**Kick-off: driven pulley for a utility ATV's belt transmission**

A builder of 450 to 500 class utility ATVs needs a new driven pulley for its rubber-belt CVT, for new vehicles and spares. It is the V-groove pulley on the gearbox input shaft. It must change its running diameter by itself, and shift down when the load rises.

**Volume and cost:** 20,000 a year, at a works cost below 60 euros.

**Fixed by the vehicle**
- Shaft: shoulder at the gearbox, then a 22 mm journal 14 mm long. DIN 5480 spline 20 × 1 × 30 × 18 at the outer end. The shaft nut seats 119.5 mm from the shoulder.
- Belt: 28 mm wide, 12 mm deep, 28° included angle. In low gear its centre runs 108.5 mm from the shoulder; towards high gear it moves towards the gearbox.
- Rotation: anticlockwise, seen from the cover.
- Room under the cover: 235 mm diameter, 140 mm from the shoulder.

**Targets**
- Belt's outer running diameter at least 190 mm in low gear, and at least 1.5 times that in high gear.
- At least three quarters of the belt's flank depth on the cones at both ends.
- 100 N m rated torque, up to 8,000 rpm.
- Closing force without torque: 450 to 650 N in low gear, at most 750 N in high gear, to suit the drive pulley.
- Mass at most 4.0 kg.
- −30 to 110 °C, with dust and splashed water.
- No regreasing in 10,000 km, and no grease on the belt.
- Belt changed with hand tools, pulley left on its shaft. The pulley must be holdable from the cover side while the shaft nut is turned.

**Our means:** machining, gear cutting, presswork, welding, heat treatment, grinding and plating in house. Suppliers cover sand and die casting, forging, sintering, moulding, cold heading, springs, rubber, bearings and standard fasteners.

# The design

**1. What grips the belt**

Each cone takes half the torque, 50 N m. In high gear the belt touches at a mean radius of about 56 mm. With friction of 0.4 it needs 100 × cos 14° / (2 × 0.4 × 0.056) = 2,170 N of closing force. A spring alone can't give that, because the brief allows 750 N. The torque itself must therefore help to close the groove, which also gives the downshift under load.

**2. Which cone slides**

The belt moves towards the gearbox, so the outer cone is fixed to the hub and the inner one slides. The spring goes on the gearbox side. On the cover side, an 87 mm spring beyond the belt line would reach 195 mm, against 140 mm allowed. The hub's flange lies in the dish of the fixed cone, so the shaft nut's seat at 119.5 mm stays below the rim band at 127.2 mm.

**3. Cones and stroke**

The sheaves are 210 mm across, with a cone foot at radius 51 mm. The foot has to lie outside the movable half's rivet heads, which reach 42.5 + 4.25 = 46.75 mm.

A stroke of 22 mm lowers the belt by 22 / (2 tan 14°) = 44 mm, from 106.3 to 62.2 mm at its top. That is a ratio of 1.71. A 230 mm sheave on the same foot would not raise the ratio, because the flat centres would meet before this belt could climb past 107 mm. A longer stroke has no room: when open, the sleeve ends only 2.5 mm from the spring plate, and the fixed belt line leaves no extra length.

**4. Torque cam: rollers in closed slots**

Four rollers on pins in the post run in helical slots of the sliding sleeve. The sleeve twists 50° over the stroke, which is 25.2 mm per radian. The cam adds 50 / 0.0252 = 1,980 N. With 667 N of spring in high gear, less 220 N of pin friction at 0.1 and 200 N of bush drag, this makes 2,230 N, just above the 2,170 N needed. A 40° twist would add only 1,590 N. That leaves 80 N to spare before friction, and bush drag of about 190 N can use it up.

Open ramps with sliding blocks would be simpler. At friction 0.15 they would give only about 1,460 N while shifting down, and they would lie in the dust.

The cam radius is 22.6 mm, so the slots lean 42° from the axis. Each roller carries hypot(2,210, 1,980) / 4 = 740 N if all four share. The pin is bent over 3.1 mm outside its hole: 740 × 3.1 / 33 mm³ = 70 MPa.

**5. Keeping the sleeve free under a one-sided belt**

In low gear I take 540 + 1,980 + 440 of bush drag = 2,960 N of side force on each cone, before pin friction. It acts over half a turn, so its centre lies 0.637 × 100 = 64 mm off the axis and tips the cone with 189 N m. Two bushes 52 mm apart react with 3,630 N each. At friction 0.06 they drag 440 N. Steel on steel at 0.15 would drag 1,090 N, more than the spring's force.

I therefore buy PTFE-lined bronze bushes, 40 × 44 × 12 to ISO 3547. They run on a hardened, ground post of 39.96 mm and are sized after pressing.

**6. Spring**

The chrome-silicon wire is 5.5 mm, the coil 70 mm outside, with six active coils and 180 mm free length. At 5.8 N/mm it gives 540 N at 86.9 mm and 667 N at 64.9 mm. Eight coils in all are solid at 44 mm, so 20.9 mm remains. A 120 mm spring with the same preload would reach about 900 N when open.

Cups of 72.8 mm hold both ends, with room for the coil to swell and twist. The plate is clamped against a shoulder, so nut torque doesn't alter the preload.

**7. Cones in aluminium, running parts in steel**

The 5.2 mm wall of one sheave holds about 165 cm³: 0.45 kg in aluminium, 1.2 kg in cast iron. Two iron cones would add 1.5 kg and break the mass limit. Turned from aluminium plate, each sheave would start at 1.7 kg. To save that metal and machining for the 60 euro aim, they are pressure die cast in A380; 40,000 castings a year carry the dies. At 8,000 rpm the rim runs at 88 m/s, and ρv² is 21 MPa.

The steel flanges thicken by 2.5 mm towards the centre, where they bend most, and lie in conical seats. On the fixed sheave a 1.4 mm pad keeps 5.3 mm of aluminium at the rivets. The sleeve's flange is made 1.4 mm thicker at its edge, so one rivet length serves both halves.

**8. Grease in, dust out**

Lip seals close both ends of the sleeve. The spring seat is a tube over the slots, sealed by two O-rings squeezed by 20 %. It also stops the pins from flying out: a pin and roller pull with about 120 N at 8,000 rpm.

**9. Service from the cover side**

Two M6 holes in the hub take screws that push the sleeve back and slacken the belt. Three hollow bosses on the fixed sheave take a pin tool.

**Making**
- Hub: C45, forged, turned, drilled, reamed, broached, post induction hardened and ground. It needs a through bore for the broach.
- Cam sleeve: 16MnCr5, forged, turned, drilled, slots milled, tube case hardened and ground. The rivet holes index it on the mill.
- Sheaves: die cast with draft, then cone, register and seat turned, rivet holes drilled.
- Pins: 16MnCr5, headed, hardened, ground. Rollers: 100Cr6, turned, hardened, ground.
- Rivets: C10C, cold headed.
- Spring: cold coiled, ends closed and ground, oiled.
- Spring seat and plate: DC01, drawn. Ring nut: S235, blanked from plate and threaded.
- Bought: two bushes, two lip seals 40 × 47 × 4, two O-rings 50 × 2.5.

**Assembly**
1. Rivet the fixed sheave to the hub and the movable sheave to the sleeve.
2. Balance each half by drilling its rim band, with holes placed for that half.
3. Press in the bushes and size them, then press in the lip seals and fit the O-rings.
4. Slide the sleeve onto the post; insert rollers, then pins; fill the slots with grease.
5. Push on the spring seat.
6. Add spring and plate, press the plate to its shoulder, and tighten the ring nut to 100 N m with thread lock.

**Check against the brief**

| Target | Verdict |
|---|---|
| Shaft, belt line, rotation | Met: 22 × 14 mm bore, the same spline, nut seat at 119.5 mm, belt centre at 108.5 mm; the slots' hand closes the groove under drive |
| Room 235 × 140 mm | Met: 210 × 127.2 mm; the belt's top reaches 213 mm |
| Low-gear diameter 190 mm | Met: 213 mm |
| Ratio 1.5 | Met: 1.71 |
| Flank on the cones, three quarters | Met: 85 % shut, 94 % open |
| 100 N m | Not shown, with only 60 N to spare: in high gear 50 / 0.0252 + 667 − 220 of pin friction at 0.1 − 200 of bush drag = 2,230 N of closing force, against 2,170 N needed at belt friction 0.4; below 0.39 the belt slips, so its friction must be measured, and spring or twist raised if need be; to be tested |
| 8,000 rpm | To be tested |
| Closing force | Met by calculation: 540 and 667 N, before friction |
| Mass 4.0 kg | Met by estimate: about 3.4 kg, to be weighed |
| −30 to 110 °C, dust, water | To be tested; 110 °C is hard on nitrile seals, so lip seals and O-rings should change to HNBR |
| 10,000 km, no grease on belt | To be tested; the pins plug their holes without a seal |
| Belt change, holding | Provided for; to be tested |
| 60 euros | Not costed; quotes and our own hours must be added up; served by die casting, the shared rivet and bought bushes |

**Trade-offs still open**
- The spring needs play in its cups and can lie 1 mm off centre. At 0.3 kg that is 300 g mm of imbalance, which balancing the halves doesn't remove. At 8,000 rpm it pulls with 210 N, so the cups must centre the spring more closely.
- The hub flange's root is the part most at risk of fatigue. I estimate about nine tenths of its allowance used in low gear, under 2,960 N of side force. Pin friction brings this to about 3,240 N when the belt forces the groove open, which uses the allowance up. The root must be thickened before release, and the fatigue test must be run at that load. Without pin friction, a 40° twist would use three quarters, with 2,500 N, but could let the belt slip in high gear.
- On overrun the cam works against the spring. In low gear it cancels the 540 N at 540 × 0.0252 = 13.6 N m on the sliding half, about 27 N m in all; at friction 0.4 the belt slips from about 17 N m. A 40° twist would give 34 and 19 N m. We must ask the buyer how much engine braking is needed.
- The slots are not ground after hardening, so equal sharing between rollers depends on the milling. Its tolerance has yet to be set, from the load on the worst roller.

design.py (build123d, millimetres) builds the pieces and their assembly, and ends with product, the parts list, where each made piece names the folder of its shop programs. Its other words: bodies: what moves as one, the first standing still; joins: how the copies of a body hold; joints: a tree, each at 0 in the pose drawn; stops: copies that meet at the end of a range; springs: their two ends; order: each copy with the way it comes from, and how far; show: about six seconds of the product at work; set: formed after fitting; spins: how it spins; part_of: the larger machine; yearly: how many are made in a year; spec: the ratings, loads, sizes and flows of such a product.

FILE: design.py
from math import acos, cos, degrees, hypot, radians, sin, tan

from build123d import *


# Sheaves; z from the flat centre land toward the back
SHEAVE_R, CONE_ANGLE, LAND_R = 105, 14, 51  # 28 degree groove for a V-belt 28 wide and 12 deep
SLOPE = tan(radians(CONE_ANGLE))
WALL, LIP_T, LIP_ROUND = 5.2, 2.8, 1.2
RIM_Z = (SHEAVE_R - LAND_R) * SLOPE
LIP_Z = RIM_Z + LIP_T
BAND_IN_R, BAND_OUT_R, BAND_Z = 86, 97.5, LIP_Z + 2.2
DRAFT, CAST_ROUND, EDGE = 8, 1, 0.4
REGISTER_D, REGISTER_PLAY, ROOT_ROUND = 60, 0.04, 0.5  # centres each sheave, 1.5 rivet diameters inside the hub's rivets
TAPER_H, TAPER_ROUND, CLEAR = 2.5, 1.5, 1.4  # both steel flanges thicken toward the register, into a conical seat of the sheave
LIFT, RUN_OUT = 1.4, 0.7  # a low pad lifts the hub's flange, so that the fixed sheave has its full wall at the rivets
RIBS, RIB_D, RIB_H = 12, 3, 1.2
BOSSES, BOSS_CIRCLE_R, BOSS_D, BOSS_Z, BOSS_DRAFT = 3, 57.5, 11.4, BAND_Z - 1, 4
BOSS_HOLE_D, PAD_D, PAD_Z = 7.4, 15, 8.5
BALANCE_D, BALANCE_R, BALANCE_ANGLES = 7.5, 92, (176, 205)  # a balancing machine places these anew on each pulley
BALANCE_DEPTH, BOSS_FLOOR_Z = 2.5, 6.5  # depth of the balance holes and height of the floor in the bosses' blind holes
POINT = 0.3  # height of a 118 degree drill point, in diameters

# Rivets
RIVET_D, RIVET_HOLE_D, RIVET_HEAD_D, RIVET_HEAD_H = 5, 5.2, 7.8, 1.8
SINK_D, RIVET_SUNK = 8.5, 0.15  # countersunk heads lie below the lands
FIXED_RIVETS, FIXED_RIVET_R, HUB_TURN = 6, 37.5, -4  # the hub is clocked a little off the ribs
MOVING_RIVETS, MOVING_RIVET_R = 8, 42.5  # two to each cam slot, so that their holes clock the sleeve on the mill
FIXED_PLACES, MOVING_PLACES = PolarLocations(FIXED_RIVET_R, FIXED_RIVETS, HUB_TURN).locations, PolarLocations(MOVING_RIVET_R, MOVING_RIVETS).locations

# Hub; z from the end of the post
MID_Z, LAND_GAP = 108.5, 0.2  # the groove's middle, where the sleeve stops on the hub
FLANGE_D, FLANGE_T = 92, 3
FLANGE_Z = MID_Z + LAND_GAP + WALL + LIFT
STEP_D, NOSE_D, STEP_H = 63.5, 34, 0.6
TOP_Z = FLANGE_Z + FLANGE_T + 2 * STEP_H
JACK_D, JACK_R = 6, 25.5  # tapped M6 for the screws that spread the sheaves
SPLINE_TEETH, SPLINE_MODULE, SPLINE_ANGLE = 18, 1, 30  # DIN 5480 N20 x 1 x 30 x 18
SPLINE_MINOR_D, SPLINE_MAJOR_D, SPLINE_SPACE, MOUTH_D = 18, 20.2, 2.09, 21.8
SPLINE_Z, BORE_D, PILOT_D, PILOT_L = 88, 20.5, 22, 14  # the shaft's 22 mm journal steadies the post
GUIDE_D, GUIDE_PLAY = 40, 0.04  # the post is ground to 40 f7 for ISO 3547 bushes
POST_D = GUIDE_D - GUIDE_PLAY
SHOULDER_Z, SHOULDER_ROUND, LEAD_L, LEAD_H = 10, 0.2, 1.8, 0.6  # seat of the spring plate, lead-in for seals and bushes
RELIEF_L, RELIEF_H = 1.8, 0.3  # grinding relief
THREAD_D, THREAD_PITCH, THREAD_L, THREAD_LEAD = 35, 1.5, 8.4, 1  # M35 x 1.5

# Torque cam
PINS, STROKE, TWIST, PIN_Z = 4, 22, 50, 60
RISE = STROKE / TWIST  # mm a degree
PIN_HOLE_D, PIN_MOUTH_D = 7, 8  # reamed through the wall and plugged by the pin; countersunk so that a seal's lip passes unhurt
PIN_D, PIN_L, PIN_HEAD_D, PIN_HEAD_H, PIN_DOME_R = PIN_HOLE_D - 0.03, 14.5, 9, 1.8, 20
ROLLER_D, ROLLER_W, ROLLER_PLAY, ROLLER_CROWN_R, ROLLER_EDGE = 12, 5, 0.1, 150, 0.2
CAM_R = GUIDE_D / 2 + ROLLER_PLAY + ROLLER_W / 2
PIN_TIP_R = CAM_R + ROLLER_W / 2 + ROLLER_PLAY - PIN_L
SLOT_W, SLOT_TURN = 12.3, TWIST + 1  # helical, 42 degrees off the axis; the rollers meet its ends only when fully open
SLOT_RATE = hypot(radians(CAM_R), RISE)  # mm along the slot a degree
CLOSED_TURN = TWIST - SLOT_TURN / 2 - (SLOT_W - ROLLER_D) / 2 / SLOT_RATE  # from a closed pulley's pin to its slot's middle
SLOT_Z = PIN_Z + CLOSED_TURN * RISE - MID_Z

# Cam sleeve, its bushes and seals; z from the face that meets the hub
SLEEVE_D, SLEEVE_BORE_D, SLEEVE_L, SLEEVE_FLANGE_D = 54, 41, 74, 100
SLEEVE_FLANGE_T = FLANGE_T + LIFT  # one length of rivet serves both halves
SPRING_PAD_D, SPRING_PAD_H = 70, 0.6  # backs the flat of the spring seat, whose lip overhangs it
SLEEVE_FLANGE_Z = -LAND_GAP - WALL
SPRING_PAD_Z = SLEEVE_FLANGE_Z - SLEEVE_FLANGE_T - SPRING_PAD_H
SEAL_D, SEAL_W, SEAL_SUNK, SEAL_CASE, SEAL_LIP, SEAL_OVERSIZE = 47, 4, 0.6, 0.8, 0.2, 0.2
BUSH_D, BUSH_L, BUSH_LEAD, BUSH_OVERSIZE = 44, 12, 1.2, 0.06  # ISO 3547 wrapped bush in a seat of 44 H7, sized after pressing
SEAL_DEPTH = SEAL_SUNK + SEAL_W
BUSH_DEPTH = SEAL_DEPTH + EDGE + BUSH_L
ORING_D, ORING_CORD, GROOVE_D, GROOVE_W, GROOVE_ZS = 50, 2.5, 50.4, 3.3, (-16.5, -60.5)

# Spring, seat, plate and nut
SPRING_D, WIRE_D, COILS, SPRING_TURN = 70, 5.5, 6, 135
SPRING_FREE_L, SPRING_EDGE = 180, 0.9  # 540 N of preload; the ground ends' edges are broken
CUP_D, CUP_ROUND = SPRING_D + 2.8, 1.3  # the seat's lip and the plate's wall centre the end coils, with room for the coil to swell under load and twist
SEAT_BORE_D, SEAT_L, SEAT_T, SEAT_ROUND = 54.4, 57, 1.21, 1.4  # 18 gauge sheet
SEAT_LIP_H, SEAT_RIM_D = 7, 80  # the lip ends in a rim to pull the seat off by
PLATE_H, PLATE_T = 13, 1.9  # 14 gauge sheet
PLATE_HOLE_D = THREAD_D + 0.3
SPRING_L = MID_Z + SPRING_PAD_Z - SEAT_T - SHOULDER_Z
NUT_FLATS, NUT_T, NUT_BEVEL = 46, 6, 30


def corners(sketch, *points):
    """The sketch's vertices at these (r, z) points."""
    return [sketch.vertices().sort_by_distance((r, z, 0))[0] for r, z in points]


def back_z(r):
    """Height of a sheave's conical back."""
    return WALL + (r - LAND_R) * SLOPE


def drilled(d, depth):
    """What a drill takes out below z = 0."""
    with BuildPart() as hole:
        with BuildSketch(Plane.XZ):
            Polygon((0, 1), (d / 2, 1), (d / 2, -depth), (0, -depth - d * POINT), align=None)
        revolve(axis=Axis.Z)
    return hole.part


def sheave_body(flange_d, rivet_places, lift=0):
    """Cone, rim band, flange seat, register and countersunk rivet holes, alike on both sheaves."""
    bore, lean, seat = REGISTER_D / 2, tan(radians(DRAFT)), WALL + lift
    root_r = BAND_IN_R - (BAND_Z - back_z(BAND_IN_R)) * lean
    inner_root, outer_root = (root_r, back_z(root_r)), (BAND_OUT_R + (BAND_Z - LIP_Z) * lean, LIP_Z)
    with BuildPart() as sheave:
        with BuildSketch(Plane.XZ) as section:
            Polygon((bore, 0), (LAND_R, 0), (SHEAVE_R, RIM_Z), (SHEAVE_R, LIP_Z), outer_root, (BAND_OUT_R, BAND_Z),
                    (BAND_IN_R, BAND_Z), inner_root, (LAND_R, WALL), (flange_d / 2 + RUN_OUT, seat), (flange_d / 2, seat),
                    (bore, seat - TAPER_H), align=None)
            fillet(corners(section, inner_root, outer_root), CAST_ROUND)
            fillet(corners(section, (SHEAVE_R, LIP_Z)), LIP_ROUND)
            chamfer(corners(section, (SHEAVE_R, RIM_Z)), EDGE)
            chamfer(corners(section, (bore, 0)), EDGE / 2)
            chamfer(corners(section, (bore, seat - TAPER_H)), CLEAR)
        revolve(axis=Axis.Z)
        with Locations(rivet_places), Locations(Rot(180, 0, 0)):
            CounterSinkHole(RIVET_HOLE_D / 2, SINK_D / 2, seat + 1, counter_sink_angle=90)
    return sheave.part


def make_fixed_sheave():
    lean = tan(radians(BOSS_DRAFT))
    with BuildPart() as rib:
        with BuildSketch(Plane((LAND_R, 0, WALL + RIB_H - RIB_D / 2), x_dir=(0, 1, 0), z_dir=(1, 0, SLOPE))):
            Circle(RIB_D / 2)
        extrude(amount=BAND_IN_R - LAND_R + RIB_D)
        with Locations((LAND_R, 0, WALL + RIB_H - RIB_D / 2)):
            Sphere(RIB_D / 2, rotation=(0, 90 - CONE_ANGLE, 0))
    with BuildPart() as boss:
        with BuildSketch(Plane.XZ) as section:
            foot = (BOSS_D / 2 + (BOSS_Z - PAD_Z) * lean, PAD_Z)
            Polygon((0, WALL - 1), (PAD_D / 2 + 1, WALL - 1), (PAD_D / 2, PAD_Z), foot, (BOSS_D / 2, BOSS_Z), (0, BOSS_Z), align=None)
            fillet(corners(section, foot, (PAD_D / 2, PAD_Z), (BOSS_D / 2, BOSS_Z)), CAST_ROUND / 2)
        revolve(axis=Axis.Z)
    with BuildPart() as core:
        with BuildSketch(Plane.XZ) as section:
            floor = (BOSS_HOLE_D / 2 - (BOSS_Z - BOSS_FLOOR_Z) * lean, BOSS_FLOOR_Z)
            Polygon((0, BOSS_FLOOR_Z), floor, (BOSS_HOLE_D / 2, BOSS_Z), (0, BOSS_Z), align=None)
            fillet(corners(section, floor), CAST_ROUND)
        revolve(axis=Axis.Z)
    with BuildPart() as sheave:
        add(sheave_body(FLANGE_D, FIXED_PLACES, LIFT))
        with PolarLocations(0, RIBS):
            add(rib.part)
        with PolarLocations(BOSS_CIRCLE_R, BOSSES, 90):
            add(boss.part)
            add(core.part, mode=Mode.SUBTRACT)
        with Locations([Rot(0, 0, angle) * Pos(BALANCE_R, 0, BAND_Z) for angle in BALANCE_ANGLES]):
            add(drilled(BALANCE_D, BALANCE_DEPTH), mode=Mode.SUBTRACT)
    return sheave.part


def make_movable_sheave():
    return sheave_body(SLEEVE_FLANGE_D, MOVING_PLACES)  # plain back with a rim band


def spline_flank():
    """Three points on one involute flank of a spline space, as (radius, degrees from its middle)."""
    pitch_r, pressure = SPLINE_TEETH * SPLINE_MODULE / 2, radians(SPLINE_ANGLE)
    flank = []
    for d in (SPLINE_MINOR_D, (SPLINE_MINOR_D + SPLINE_MAJOR_D) / 2, SPLINE_MAJOR_D):
        roll = acos(2 * pitch_r * cos(pressure) / d)
        flank.append((d / 2, degrees(SPLINE_SPACE / 2 / pitch_r + tan(pressure) - pressure - tan(roll) + roll)))
    return flank


def make_hub():
    post, register, flange, top = POST_D / 2, (REGISTER_D - REGISTER_PLAY) / 2, FLANGE_D / 2, FLANGE_Z + FLANGE_T
    minor, mouth, thread = SPLINE_MINOR_D / 2, MOUTH_D / 2, THREAD_D / 2
    shoulder, root = (thread, SHOULDER_Z), (register, FLANGE_Z - TAPER_H)
    with BuildPart() as hub:
        with BuildSketch(Plane.XZ) as section:
            Polygon((PILOT_D / 2, 0), (thread - THREAD_LEAD, 0), (thread, THREAD_LEAD), shoulder,
                    (post - LEAD_H, SHOULDER_Z), (post, SHOULDER_Z + LEAD_L), (post, MID_Z - RELIEF_L),
                    (post - RELIEF_H, MID_Z - RELIEF_L / 2), (post - RELIEF_H, MID_Z), (register, MID_Z), root,
                    (flange, FLANGE_Z), (flange, top), (STEP_D / 2, top), (STEP_D / 2, top + STEP_H), (NOSE_D / 2, top + STEP_H),
                    (NOSE_D / 2, TOP_Z), (mouth, TOP_Z), (minor, TOP_Z - mouth + minor),
                    (minor, SPLINE_Z + (BORE_D - SPLINE_MINOR_D) * POINT), (BORE_D / 2, SPLINE_Z),
                    (BORE_D / 2, PILOT_L + (PILOT_D - BORE_D) / 2), (PILOT_D / 2, PILOT_L), align=None)
            fillet(corners(section, root), TAPER_ROUND)
            fillet(corners(section, shoulder), SHOULDER_ROUND)
            fillet(corners(section, (post - RELIEF_H, MID_Z), (STEP_D / 2, top)), ROOT_ROUND)
            chamfer(corners(section, (PILOT_D / 2, 0), (register, MID_Z), (flange, top)), EDGE)
        revolve(axis=Axis.Z)
        with BuildSketch() as space:
            with BuildLine():
                left, right = ([(r * cos(radians(a)), side * r * sin(radians(a))) for r, a in spline_flank()] for side in (1, -1))
                ThreePointArc(left)
                ThreePointArc(right)
                Line(left[-1], right[-1])
                Polyline(left[0], (minor - 1, 0), right[0])
            make_face()
        tooth_space = extrude(space.sketch.moved(Pos(0, 0, SPLINE_Z)), TOP_Z - SPLINE_Z, dir=(0, 0, 1), mode=Mode.PRIVATE)
        with PolarLocations(0, SPLINE_TEETH):
            add(tooth_space, mode=Mode.SUBTRACT)
        with PolarLocations(FIXED_RIVET_R, FIXED_RIVETS):
            Hole(RIVET_HOLE_D / 2)
        with Locations((0, 0, TOP_Z)), PolarLocations(JACK_R, 2, 90):
            Hole(JACK_D / 2, TOP_Z - MID_Z)
        with PolarLocations(post, PINS), Locations(Pos(0, 0, PIN_Z) * Rot(0, 90, 0)):
            Hole(PIN_HOLE_D / 2, post)
            Cone(0, PIN_MOUTH_D / 2, PIN_MOUTH_D / 2, align=(Align.CENTER, Align.CENTER, Align.MAX), mode=Mode.SUBTRACT)
    return hub.part


def cam_slot():
    """The room of one slot, rising from the x axis: flanks along the helix, and a round end at each limit."""
    depth = SLEEVE_D - GUIDE_D
    with BuildPart() as slot:
        with BuildLine():
            path = Helix(360 * RISE, SLOT_TURN * RISE, CAM_R)
        with BuildSketch(Plane(path @ 0, x_dir=(1, 0, 0), z_dir=path % 0)):
            Rectangle(depth, SLOT_W)
        sweep(path=path, is_frenet=True)
        with Locations([Rot(0, 0, turn) * Pos(CAM_R, 0, turn * RISE) * Rot(0, 90, 0) for turn in (0, SLOT_TURN)]):
            Cylinder(SLOT_W / 2, depth)
    return slot.part


def make_cam_sleeve():
    bore, bush, seal, tube = SLEEVE_BORE_D / 2, BUSH_D / 2, SEAL_D / 2, SLEEVE_D / 2
    register, flange, under = (REGISTER_D - REGISTER_PLAY) / 2, SLEEVE_FLANGE_D / 2, SLEEVE_FLANGE_Z - SLEEVE_FLANGE_T
    upper = [(seal, 0), (seal, -SEAL_DEPTH), (bush, -SEAL_DEPTH), (bush, -BUSH_DEPTH), (bore, -BUSH_DEPTH)]
    lower = [(r, -SLEEVE_L - z) for r, z in upper]
    root, pad_root = (register, SLEEVE_FLANGE_Z + TAPER_H), (SPRING_PAD_D / 2, under)
    with BuildPart() as sleeve:
        with BuildSketch(Plane.XZ) as section:
            Polygon(*upper, *lower[::-1], (tube - LEAD_H, -SLEEVE_L), (tube, LEAD_L - SLEEVE_L), (tube, SPRING_PAD_Z),
                    (SPRING_PAD_D / 2, SPRING_PAD_Z), pad_root, (flange, under), (flange, SLEEVE_FLANGE_Z), root, (register, 0), align=None)
            fillet(corners(section, (tube, SPRING_PAD_Z)), SEAT_ROUND)
            fillet(corners(section, root), TAPER_ROUND)
            fillet(corners(section, pad_root, *upper[1::2], *lower[1::2]), ROOT_ROUND)
            chamfer(corners(section, *upper[::2], *lower[::2], (register, 0), (flange, under)), EDGE)
            with Locations([(tube, z) for z in GROOVE_ZS]):
                RectangleRounded(SLEEVE_D - GROOVE_D, GROOVE_W, ROOT_ROUND, mode=Mode.SUBTRACT)
        revolve(axis=Axis.Z)
        with Locations((0, 0, SLOT_Z - RISE * SLOT_TURN / 2)), PolarLocations(0, PINS, -SLOT_TURN / 2):
            add(cam_slot(), mode=Mode.SUBTRACT)
        with Locations(MOVING_PLACES):
            Hole(RIVET_HOLE_D / 2)
    return sleeve.part


def make_rivet():
    """As set: the countersunk head lies in the sheave, the shank fills its hole, the tail is upset on the steel flange."""
    shank, sink, head, grip = RIVET_HOLE_D / 2, SINK_D / 2 - RIVET_SUNK, RIVET_HEAD_D / 2, WALL + LIFT + FLANGE_T
    with BuildPart() as rivet:
        with BuildSketch(Plane.XZ) as section:
            Polygon((0, RIVET_SUNK), (sink - EDGE, RIVET_SUNK), (sink - EDGE, RIVET_SUNK + EDGE), (shank, SINK_D / 2 - shank), (shank, grip),
                    (head, grip), (head, grip + RIVET_HEAD_H), (0, grip + RIVET_HEAD_H), align=None)
            fillet(corners(section, (head, grip + RIVET_HEAD_H)), EDGE)
        revolve(axis=Axis.Z)
    return rivet.part


def make_cam_pin():
    """The domed head slides on the spring seat when the pulley spins."""
    shank, head, top = PIN_D / 2, PIN_HEAD_D / 2, PIN_L + PIN_HEAD_H
    with BuildPart() as pin:
        with BuildSketch(Plane.XZ) as section:
            Polygon((0, 0), (shank, 0), (shank, PIN_L), (head, PIN_L), (head, top + 1), (0, top + 1), align=None)
            with Locations((0, top - PIN_DOME_R)):
                Circle(PIN_DOME_R, mode=Mode.INTERSECT)
            chamfer(corners(section, (shank, 0), (head, top)), EDGE)
        revolve(axis=Axis.Z)
    return pin.part


def make_roller():
    with BuildPart() as roller:
        with BuildSketch(Plane.XZ) as section:
            with Locations((PIN_HOLE_D / 2, 0)):
                Rectangle(ROLLER_D, ROLLER_W, align=(Align.MIN, Align.CENTER))
            with Locations(Pos(ROLLER_D / 2 - ROLLER_CROWN_R, 0) * Rot(0, 0, 180)):
                Circle(ROLLER_CROWN_R, mode=Mode.INTERSECT)
            chamfer(section.vertices().group_by(Axis.X)[-1], ROLLER_EDGE)
            chamfer(section.vertices().group_by(Axis.X)[0], EDGE)
        revolve(axis=Axis.Z)
    return roller.part


def make_spring_seat():
    """z from the flange's face on the sleeve, along the tube."""
    bore, cup, rim = SEAT_BORE_D / 2, CUP_D / 2, SEAT_RIM_D / 2
    under_rim = (cup + SEAT_T, SEAT_LIP_H - SEAT_T)
    with BuildPart() as seat:
        with BuildSketch(Plane.XZ) as section:
            Polygon((bore, 0), (cup + SEAT_T, 0), under_rim, (rim, SEAT_LIP_H - SEAT_T), (rim, SEAT_LIP_H), (cup, SEAT_LIP_H), (cup, SEAT_T),
                    (bore + SEAT_T, SEAT_T), (bore + SEAT_T, SEAT_L), (bore, SEAT_L), align=None)
            fillet(corners(section, (cup, SEAT_T), under_rim), CUP_ROUND)
            fillet(corners(section, (cup + SEAT_T, 0), (cup, SEAT_LIP_H)), CUP_ROUND + SEAT_T)
            fillet(corners(section, (bore + SEAT_T, SEAT_T)), SEAT_ROUND)
            fillet(corners(section, (bore, 0)), SEAT_ROUND + SEAT_T)
        revolve(axis=Axis.Z)
    return seat.part


def make_spring_plate():
    """z from the outside of the cup's floor."""
    hole, rim = PLATE_HOLE_D / 2, CUP_D / 2 + PLATE_T
    with BuildPart() as plate:
        with BuildSketch(Plane.XZ) as section:
            Polygon((hole, 0), (rim, 0), (rim, PLATE_H), (rim - PLATE_T, PLATE_H), (rim - PLATE_T, PLATE_T), (hole, PLATE_T), align=None)
            fillet(corners(section, (rim - PLATE_T, PLATE_T)), CUP_ROUND)
            fillet(corners(section, (rim, 0)), CUP_ROUND + PLATE_T)
        revolve(axis=Axis.Z)
    return plate.part


def make_spring():
    """The room of the coil, as fitted."""
    with BuildPart() as spring:
        with BuildSketch():
            Circle(SPRING_D / 2)
            Circle(SPRING_D / 2 - WIRE_D, mode=Mode.SUBTRACT)
        extrude(amount=SPRING_L)
        fillet(spring.edges().filter_by(GeomType.CIRCLE), SPRING_EDGE)
    return spring.part


def make_ring_nut():
    with BuildPart() as nut:
        with BuildSketch() as nut_outline:
            RegularPolygon(NUT_FLATS / 2, 6, major_radius=False)
            fillet(nut_outline.vertices(), NUT_T / 2)
        extrude(amount=NUT_T)
        Hole(THREAD_D / 2)
        with BuildSketch(Plane.XZ):
            flat, reach = NUT_FLATS / 2 - EDGE, NUT_FLATS / 8
            Polygon((flat, 0), (flat + reach, 0), (flat + reach, reach * tan(radians(NUT_BEVEL))), align=None)
        revolve(axis=Axis.Z, mode=Mode.SUBTRACT)
    return nut.part


def make_lip_seal():
    """Seal 40 x 47 x 4; z from its closed face, the lip toward the grease."""
    case, post = (SEAL_D + SEAL_OVERSIZE) / 2, POST_D / 2
    with BuildPart() as seal:
        with BuildSketch(Plane.XZ):
            Polygon((post + SEAL_CASE, 0), (case, 0), (case, SEAL_W - SEAL_SUNK), (case - EDGE, SEAL_W), (case - SEAL_CASE, SEAL_W),
                    (case - SEAL_CASE, SEAL_CASE), (post + 2 * SEAL_CASE, SEAL_CASE), (post + SEAL_CASE, SEAL_W - SEAL_SUNK),
                    (post - SEAL_LIP, SEAL_W - 2 * SEAL_SUNK), align=None)
        revolve(axis=Axis.Z)
    return seal.part


def make_guide_bush():
    """Wrapped bush 40 x 44 x 12, as pressed in."""
    with BuildPart() as bush:
        with BuildSketch(Plane.XZ) as section:
            bore, back = GUIDE_D / 2, (BUSH_D + BUSH_OVERSIZE) / 2
            Polygon((bore, 0), (back - ROOT_ROUND, 0), (back, BUSH_LEAD), (back, BUSH_L - BUSH_LEAD), (back - ROOT_ROUND, BUSH_L), (bore, BUSH_L), align=None)
            chamfer(section.vertices().group_by(Axis.X)[0], EDGE)
        revolve(axis=Axis.Z)
    return bush.part


def make_o_ring():
    with BuildPart() as ring:
        Torus((ORING_D + ORING_CORD) / 2, ORING_CORD / 2)
    return ring.part


FLIP = Rot(180, 0, 0)

HUB_AT = Rot(0, 0, HUB_TURN)
SLEEVE_AT = HUB_AT * Pos(0, 0, MID_Z) * Rot(0, 0, CLOSED_TURN)
FIXED_AT, MOVING_AT = Pos(0, 0, MID_Z + LAND_GAP), SLEEVE_AT * Pos(0, 0, -LAND_GAP) * FLIP

PIN_AXES = [HUB_AT * Rot(0, 0, 360 / PINS * k) * Pos(0, 0, PIN_Z) * Rot(0, 90, 0) for k in range(PINS)]
PLATE_Z = SHOULDER_Z - PLATE_T

if __name__ == "__main__":
    rivet, pin, roller = make_rivet(), make_cam_pin(), make_roller()
    bush, seal, o_ring = make_guide_bush(), make_lip_seal(), make_o_ring()
    assembly = Compound(children=[
        HUB_AT * make_hub(),  # Hub-1
        FIXED_AT * make_fixed_sheave(),  # Fixed sheave-1
        SLEEVE_AT * make_cam_sleeve(),  # Cam sleeve-1
        MOVING_AT * make_movable_sheave(),  # Movable sheave-1
        *[FIXED_AT * place * rivet for place in FIXED_PLACES],  # Rivet
        *[MOVING_AT * place * rivet for place in MOVING_PLACES],  # Rivet
        *[SLEEVE_AT * Pos(0, 0, z) * bush for z in (-BUSH_DEPTH, BUSH_DEPTH - BUSH_L - SLEEVE_L)],  # Guide bush
        SLEEVE_AT * Pos(0, 0, -SEAL_SUNK) * FLIP * seal,  # Lip seal-1
        SLEEVE_AT * Pos(0, 0, SEAL_SUNK - SLEEVE_L) * seal,  # Lip seal-2
        *[SLEEVE_AT * Pos(0, 0, z) * o_ring for z in GROOVE_ZS],  # O-ring
        *[axis * Pos(0, 0, CAM_R) * roller for axis in PIN_AXES],  # Roller
        *[axis * Pos(0, 0, PIN_TIP_R) * pin for axis in PIN_AXES],  # Cam pin
        SLEEVE_AT * Pos(0, 0, SPRING_PAD_Z) * FLIP * make_spring_seat(),  # Spring seat-1
        Pos(0, 0, SHOULDER_Z) * Rot(0, 0, SPRING_TURN) * make_spring(),  # Spring-1
        Pos(0, 0, PLATE_Z) * make_spring_plate(),  # Spring plate-1
        Pos(0, 0, PLATE_Z - NUT_T) * make_ring_nut(),  # Ring nut-1
    ])


def copies(name, first, last):
    return [f"{name}-{k}" for k in range(first, last + 1)]


def radial(angle):
    return [cos(radians(angle)), sin(radians(angle)), 0]


def shifted(share):
    """Joint values at this share of the stroke; the rollers roll along their slots."""
    roll = degrees(TWIST * SLOT_RATE / (ROLLER_D / 2))
    return {"shift": share * TWIST, **{f"roll {k}": share * roll for k in PIN_ANGLES}}


UP, DOWN = [0, 0, 1], [0, 0, -1]
HUB_RIVETS, SLEEVE_RIVETS = copies("Rivet", 1, FIXED_RIVETS), copies("Rivet", FIXED_RIVETS + 1, FIXED_RIVETS + MOVING_RIVETS)
INSERTS = [*copies("Guide bush", 1, 2), *copies("Lip seal", 1, 2)]
PIN_ANGLES = {k + 1: HUB_TURN + 360 / PINS * k for k in range(PINS)}

product = {
    "name": "Driven pulley of an ATV's belt CVT",
    "part_of": "ATV belt transmission",
    "yearly": 20000,
    "pieces": {
        "Hub": {"folder": "hub", "material": "steel C45", "finish": "steel",
                "threads": [{"male": True, "d": THREAD_D, "pitch": THREAD_PITCH, "from": [0, 0, 0], "to": [0, 0, THREAD_L]}]},
        "Fixed sheave": {"folder": "fixed_sheave", "material": "aluminium A380", "finish": "aluminium"},
        "Movable sheave": {"folder": "movable_sheave", "material": "aluminium A380", "finish": "aluminium"},
        "Cam sleeve": {"folder": "cam_sleeve", "material": "case-hardening steel 16MnCr5", "finish": "steel"},
        "Rivet": {"folder": "rivet", "material": "cold-heading steel C10C", "finish": "zinc steel", "set": True},
        "Cam pin": {"folder": "cam_pin", "material": "case-hardening steel 16MnCr5", "finish": "steel"},
        "Roller": {"folder": "roller", "material": "bearing steel 100Cr6", "finish": "steel"},
        "Spring seat": {"folder": "spring_seat", "material": "steel DC01", "finish": "zinc steel"},
        "Spring": {"folder": "spring", "material": "spring steel", "finish": "steel"},  # chrome-silicon wire
        "Spring plate": {"folder": "spring_plate", "material": "steel DC01", "finish": "zinc steel"},
        "Ring nut": {"folder": "ring_nut", "material": "mild steel S235", "finish": "zinc steel",
                     "threads": [{"male": False, "d": THREAD_D, "pitch": THREAD_PITCH, "from": [0, 0, 0], "to": [0, 0, NUT_T]}]},
        "Guide bush": {"bought": f"wrapped bush {GUIDE_D}x{BUSH_D}x{BUSH_L} ISO 3547, PTFE-lined bronze", "material": "phosphor bronze", "finish": "bronze", "grams": 26},
        "Lip seal": {"bought": "lip seal 40x47x4, NBR on a steel case", "material": "rubber NBR", "finish": "black rubber", "grams": 5},
        "O-ring": {"bought": f"ORING {ORING_D}x{ORING_CORD}", "material": "rubber NBR"},
    },
    "bodies": {
        # The spring bears on both halves and slips on its ends as they twist; the pins sit loose, shut in by the seat
        "fixed half": ["Hub-1", "Fixed sheave-1", "Spring-1", "Spring plate-1", "Ring nut-1", *HUB_RIVETS, *copies("Cam pin", 1, PINS)],
        **{f"roller {k}": [f"Roller-{k}"] for k in PIN_ANGLES},
        "movable half": ["Cam sleeve-1", "Movable sheave-1", "Spring seat-1", *SLEEVE_RIVETS, *INSERTS, *copies("O-ring", 1, 2)],
    },
    # The stakes are solid rivets through sheave and flange. The seat goes over its O-rings by hand, and the spring holds it home
    "joins": [*[[name, "Hub-1", "stake"] for name in HUB_RIVETS], *[[name, "Cam sleeve-1", "stake"] for name in SLEEVE_RIVETS],
              *[[name, "Cam sleeve-1", "press"] for name in INSERTS],
              *[["Spring seat-1", name, "press"] for name in copies("O-ring", 1, 2)]],
    "joints": [
        # No thread: four rollers run in helical slots, the belt opens the groove and the spring shuts it
        {"name": "shift", "type": "screw", "on": "fixed half", "moves": "movable half", "at": [0, 0, MID_Z], "axis": DOWN,
         "pitch": STROKE * 360 / TWIST, "range": [0, TWIST]},
        # The slots' flanks turn the rollers
        *[{"name": f"roll {k}", "type": "hinge", "on": "fixed half", "moves": f"roller {k}", "at": [0, 0, PIN_Z], "axis": radial(angle)}
          for k, angle in PIN_ANGLES.items()],
    ],
    "spins": {"axis": UP, "at": [0, 0, 0]},  # in use it is splined on the horizontal gearbox shaft and turns with it
    "stops": [{"joint": "shift", "at": 0, "between": ["Cam sleeve-1", "Hub-1"]},
              {"joint": "shift", "at": TWIST, "between": ["Cam sleeve-1", "Roller-1"]}],  # all four rollers meet their slots' ends
    "springs": [{"copy": "Spring-1", "from": ["fixed half", [0, 0, SHOULDER_Z]], "to": ["movable half", [0, 0, SHOULDER_Z + SPRING_L]]}],
    "order": [
        {"put": ["Fixed sheave-1"]},
        {"put": ["Hub-1"], "from": UP, "travel": 130},
        {"put": HUB_RIVETS, "from": DOWN, "travel": 30},  # each half is balanced by itself once riveted, by drilling its rim band
        {"group": "movable half", "steps": [
            {"put": ["Cam sleeve-1"]},
            {"put": ["Movable sheave-1"], "from": UP, "travel": 30},
            {"put": SLEEVE_RIVETS, "from": UP, "travel": 20},
            {"put": ["Guide bush-1"], "from": UP, "travel": 25},
            {"put": ["Guide bush-2"], "from": DOWN, "travel": 25},
            {"put": ["Lip seal-1"], "from": UP, "travel": 15},
            {"put": ["Lip seal-2"], "from": DOWN, "travel": 15},
            {"put": copies("O-ring", 1, 2), "from": DOWN, "travel": 70}]},  # stretched on, one after the other
        {"put": ["@movable half"], "from": DOWN, "travel": 120},
        *[{"put": [f"Roller-{k}"], "from": radial(angle), "travel": 20} for k, angle in PIN_ANGLES.items()],
        *[{"put": [f"Cam pin-{k}"], "from": radial(angle), "travel": 25} for k, angle in PIN_ANGLES.items()],
        {"put": ["Spring seat-1"], "from": DOWN, "travel": 240},  # the slots are filled with grease first
        {"put": ["Spring-1"], "from": DOWN, "travel": 310},
        {"put": ["Spring plate-1"], "from": DOWN, "travel": 340},  # a press holds it down on the spring until the nut is tight
        {"put": ["Ring nut-1"], "from": DOWN, "travel": 360},  # screwed on over thread lock, to 100 N m
    ],
    "spec": {
        "size": [2 * SHEAVE_R, 2 * SHEAVE_R, round(MID_Z + LAND_GAP + BAND_Z)], "use": "vehicle", "celsius": [-30, 110], "rpm": 8000,
        "loads": [{"joint": "shift", "newton_metres": 50},  # the movable sheave's half of the belt's torque
                  # The belt's side force is spread over half a turn of both cones
                  {"on": "Fixed sheave-1", "newtons": 2960, "way": UP, "at": [BAND_IN_R, 0, MID_Z + back_z(BAND_IN_R) - WALL]}],
    },
    "show": [
        {"move": {"spin": 90}, "seconds": 1, "steady": True},
        {"move": {"spin": 315, **shifted(1)}, "seconds": 2, "steady": True},
        {"move": {"spin": 495}, "seconds": 1, "steady": True},
        {"move": {"spin": 720, **shifted(0)}, "seconds": 2, "steady": True},
    ],
}
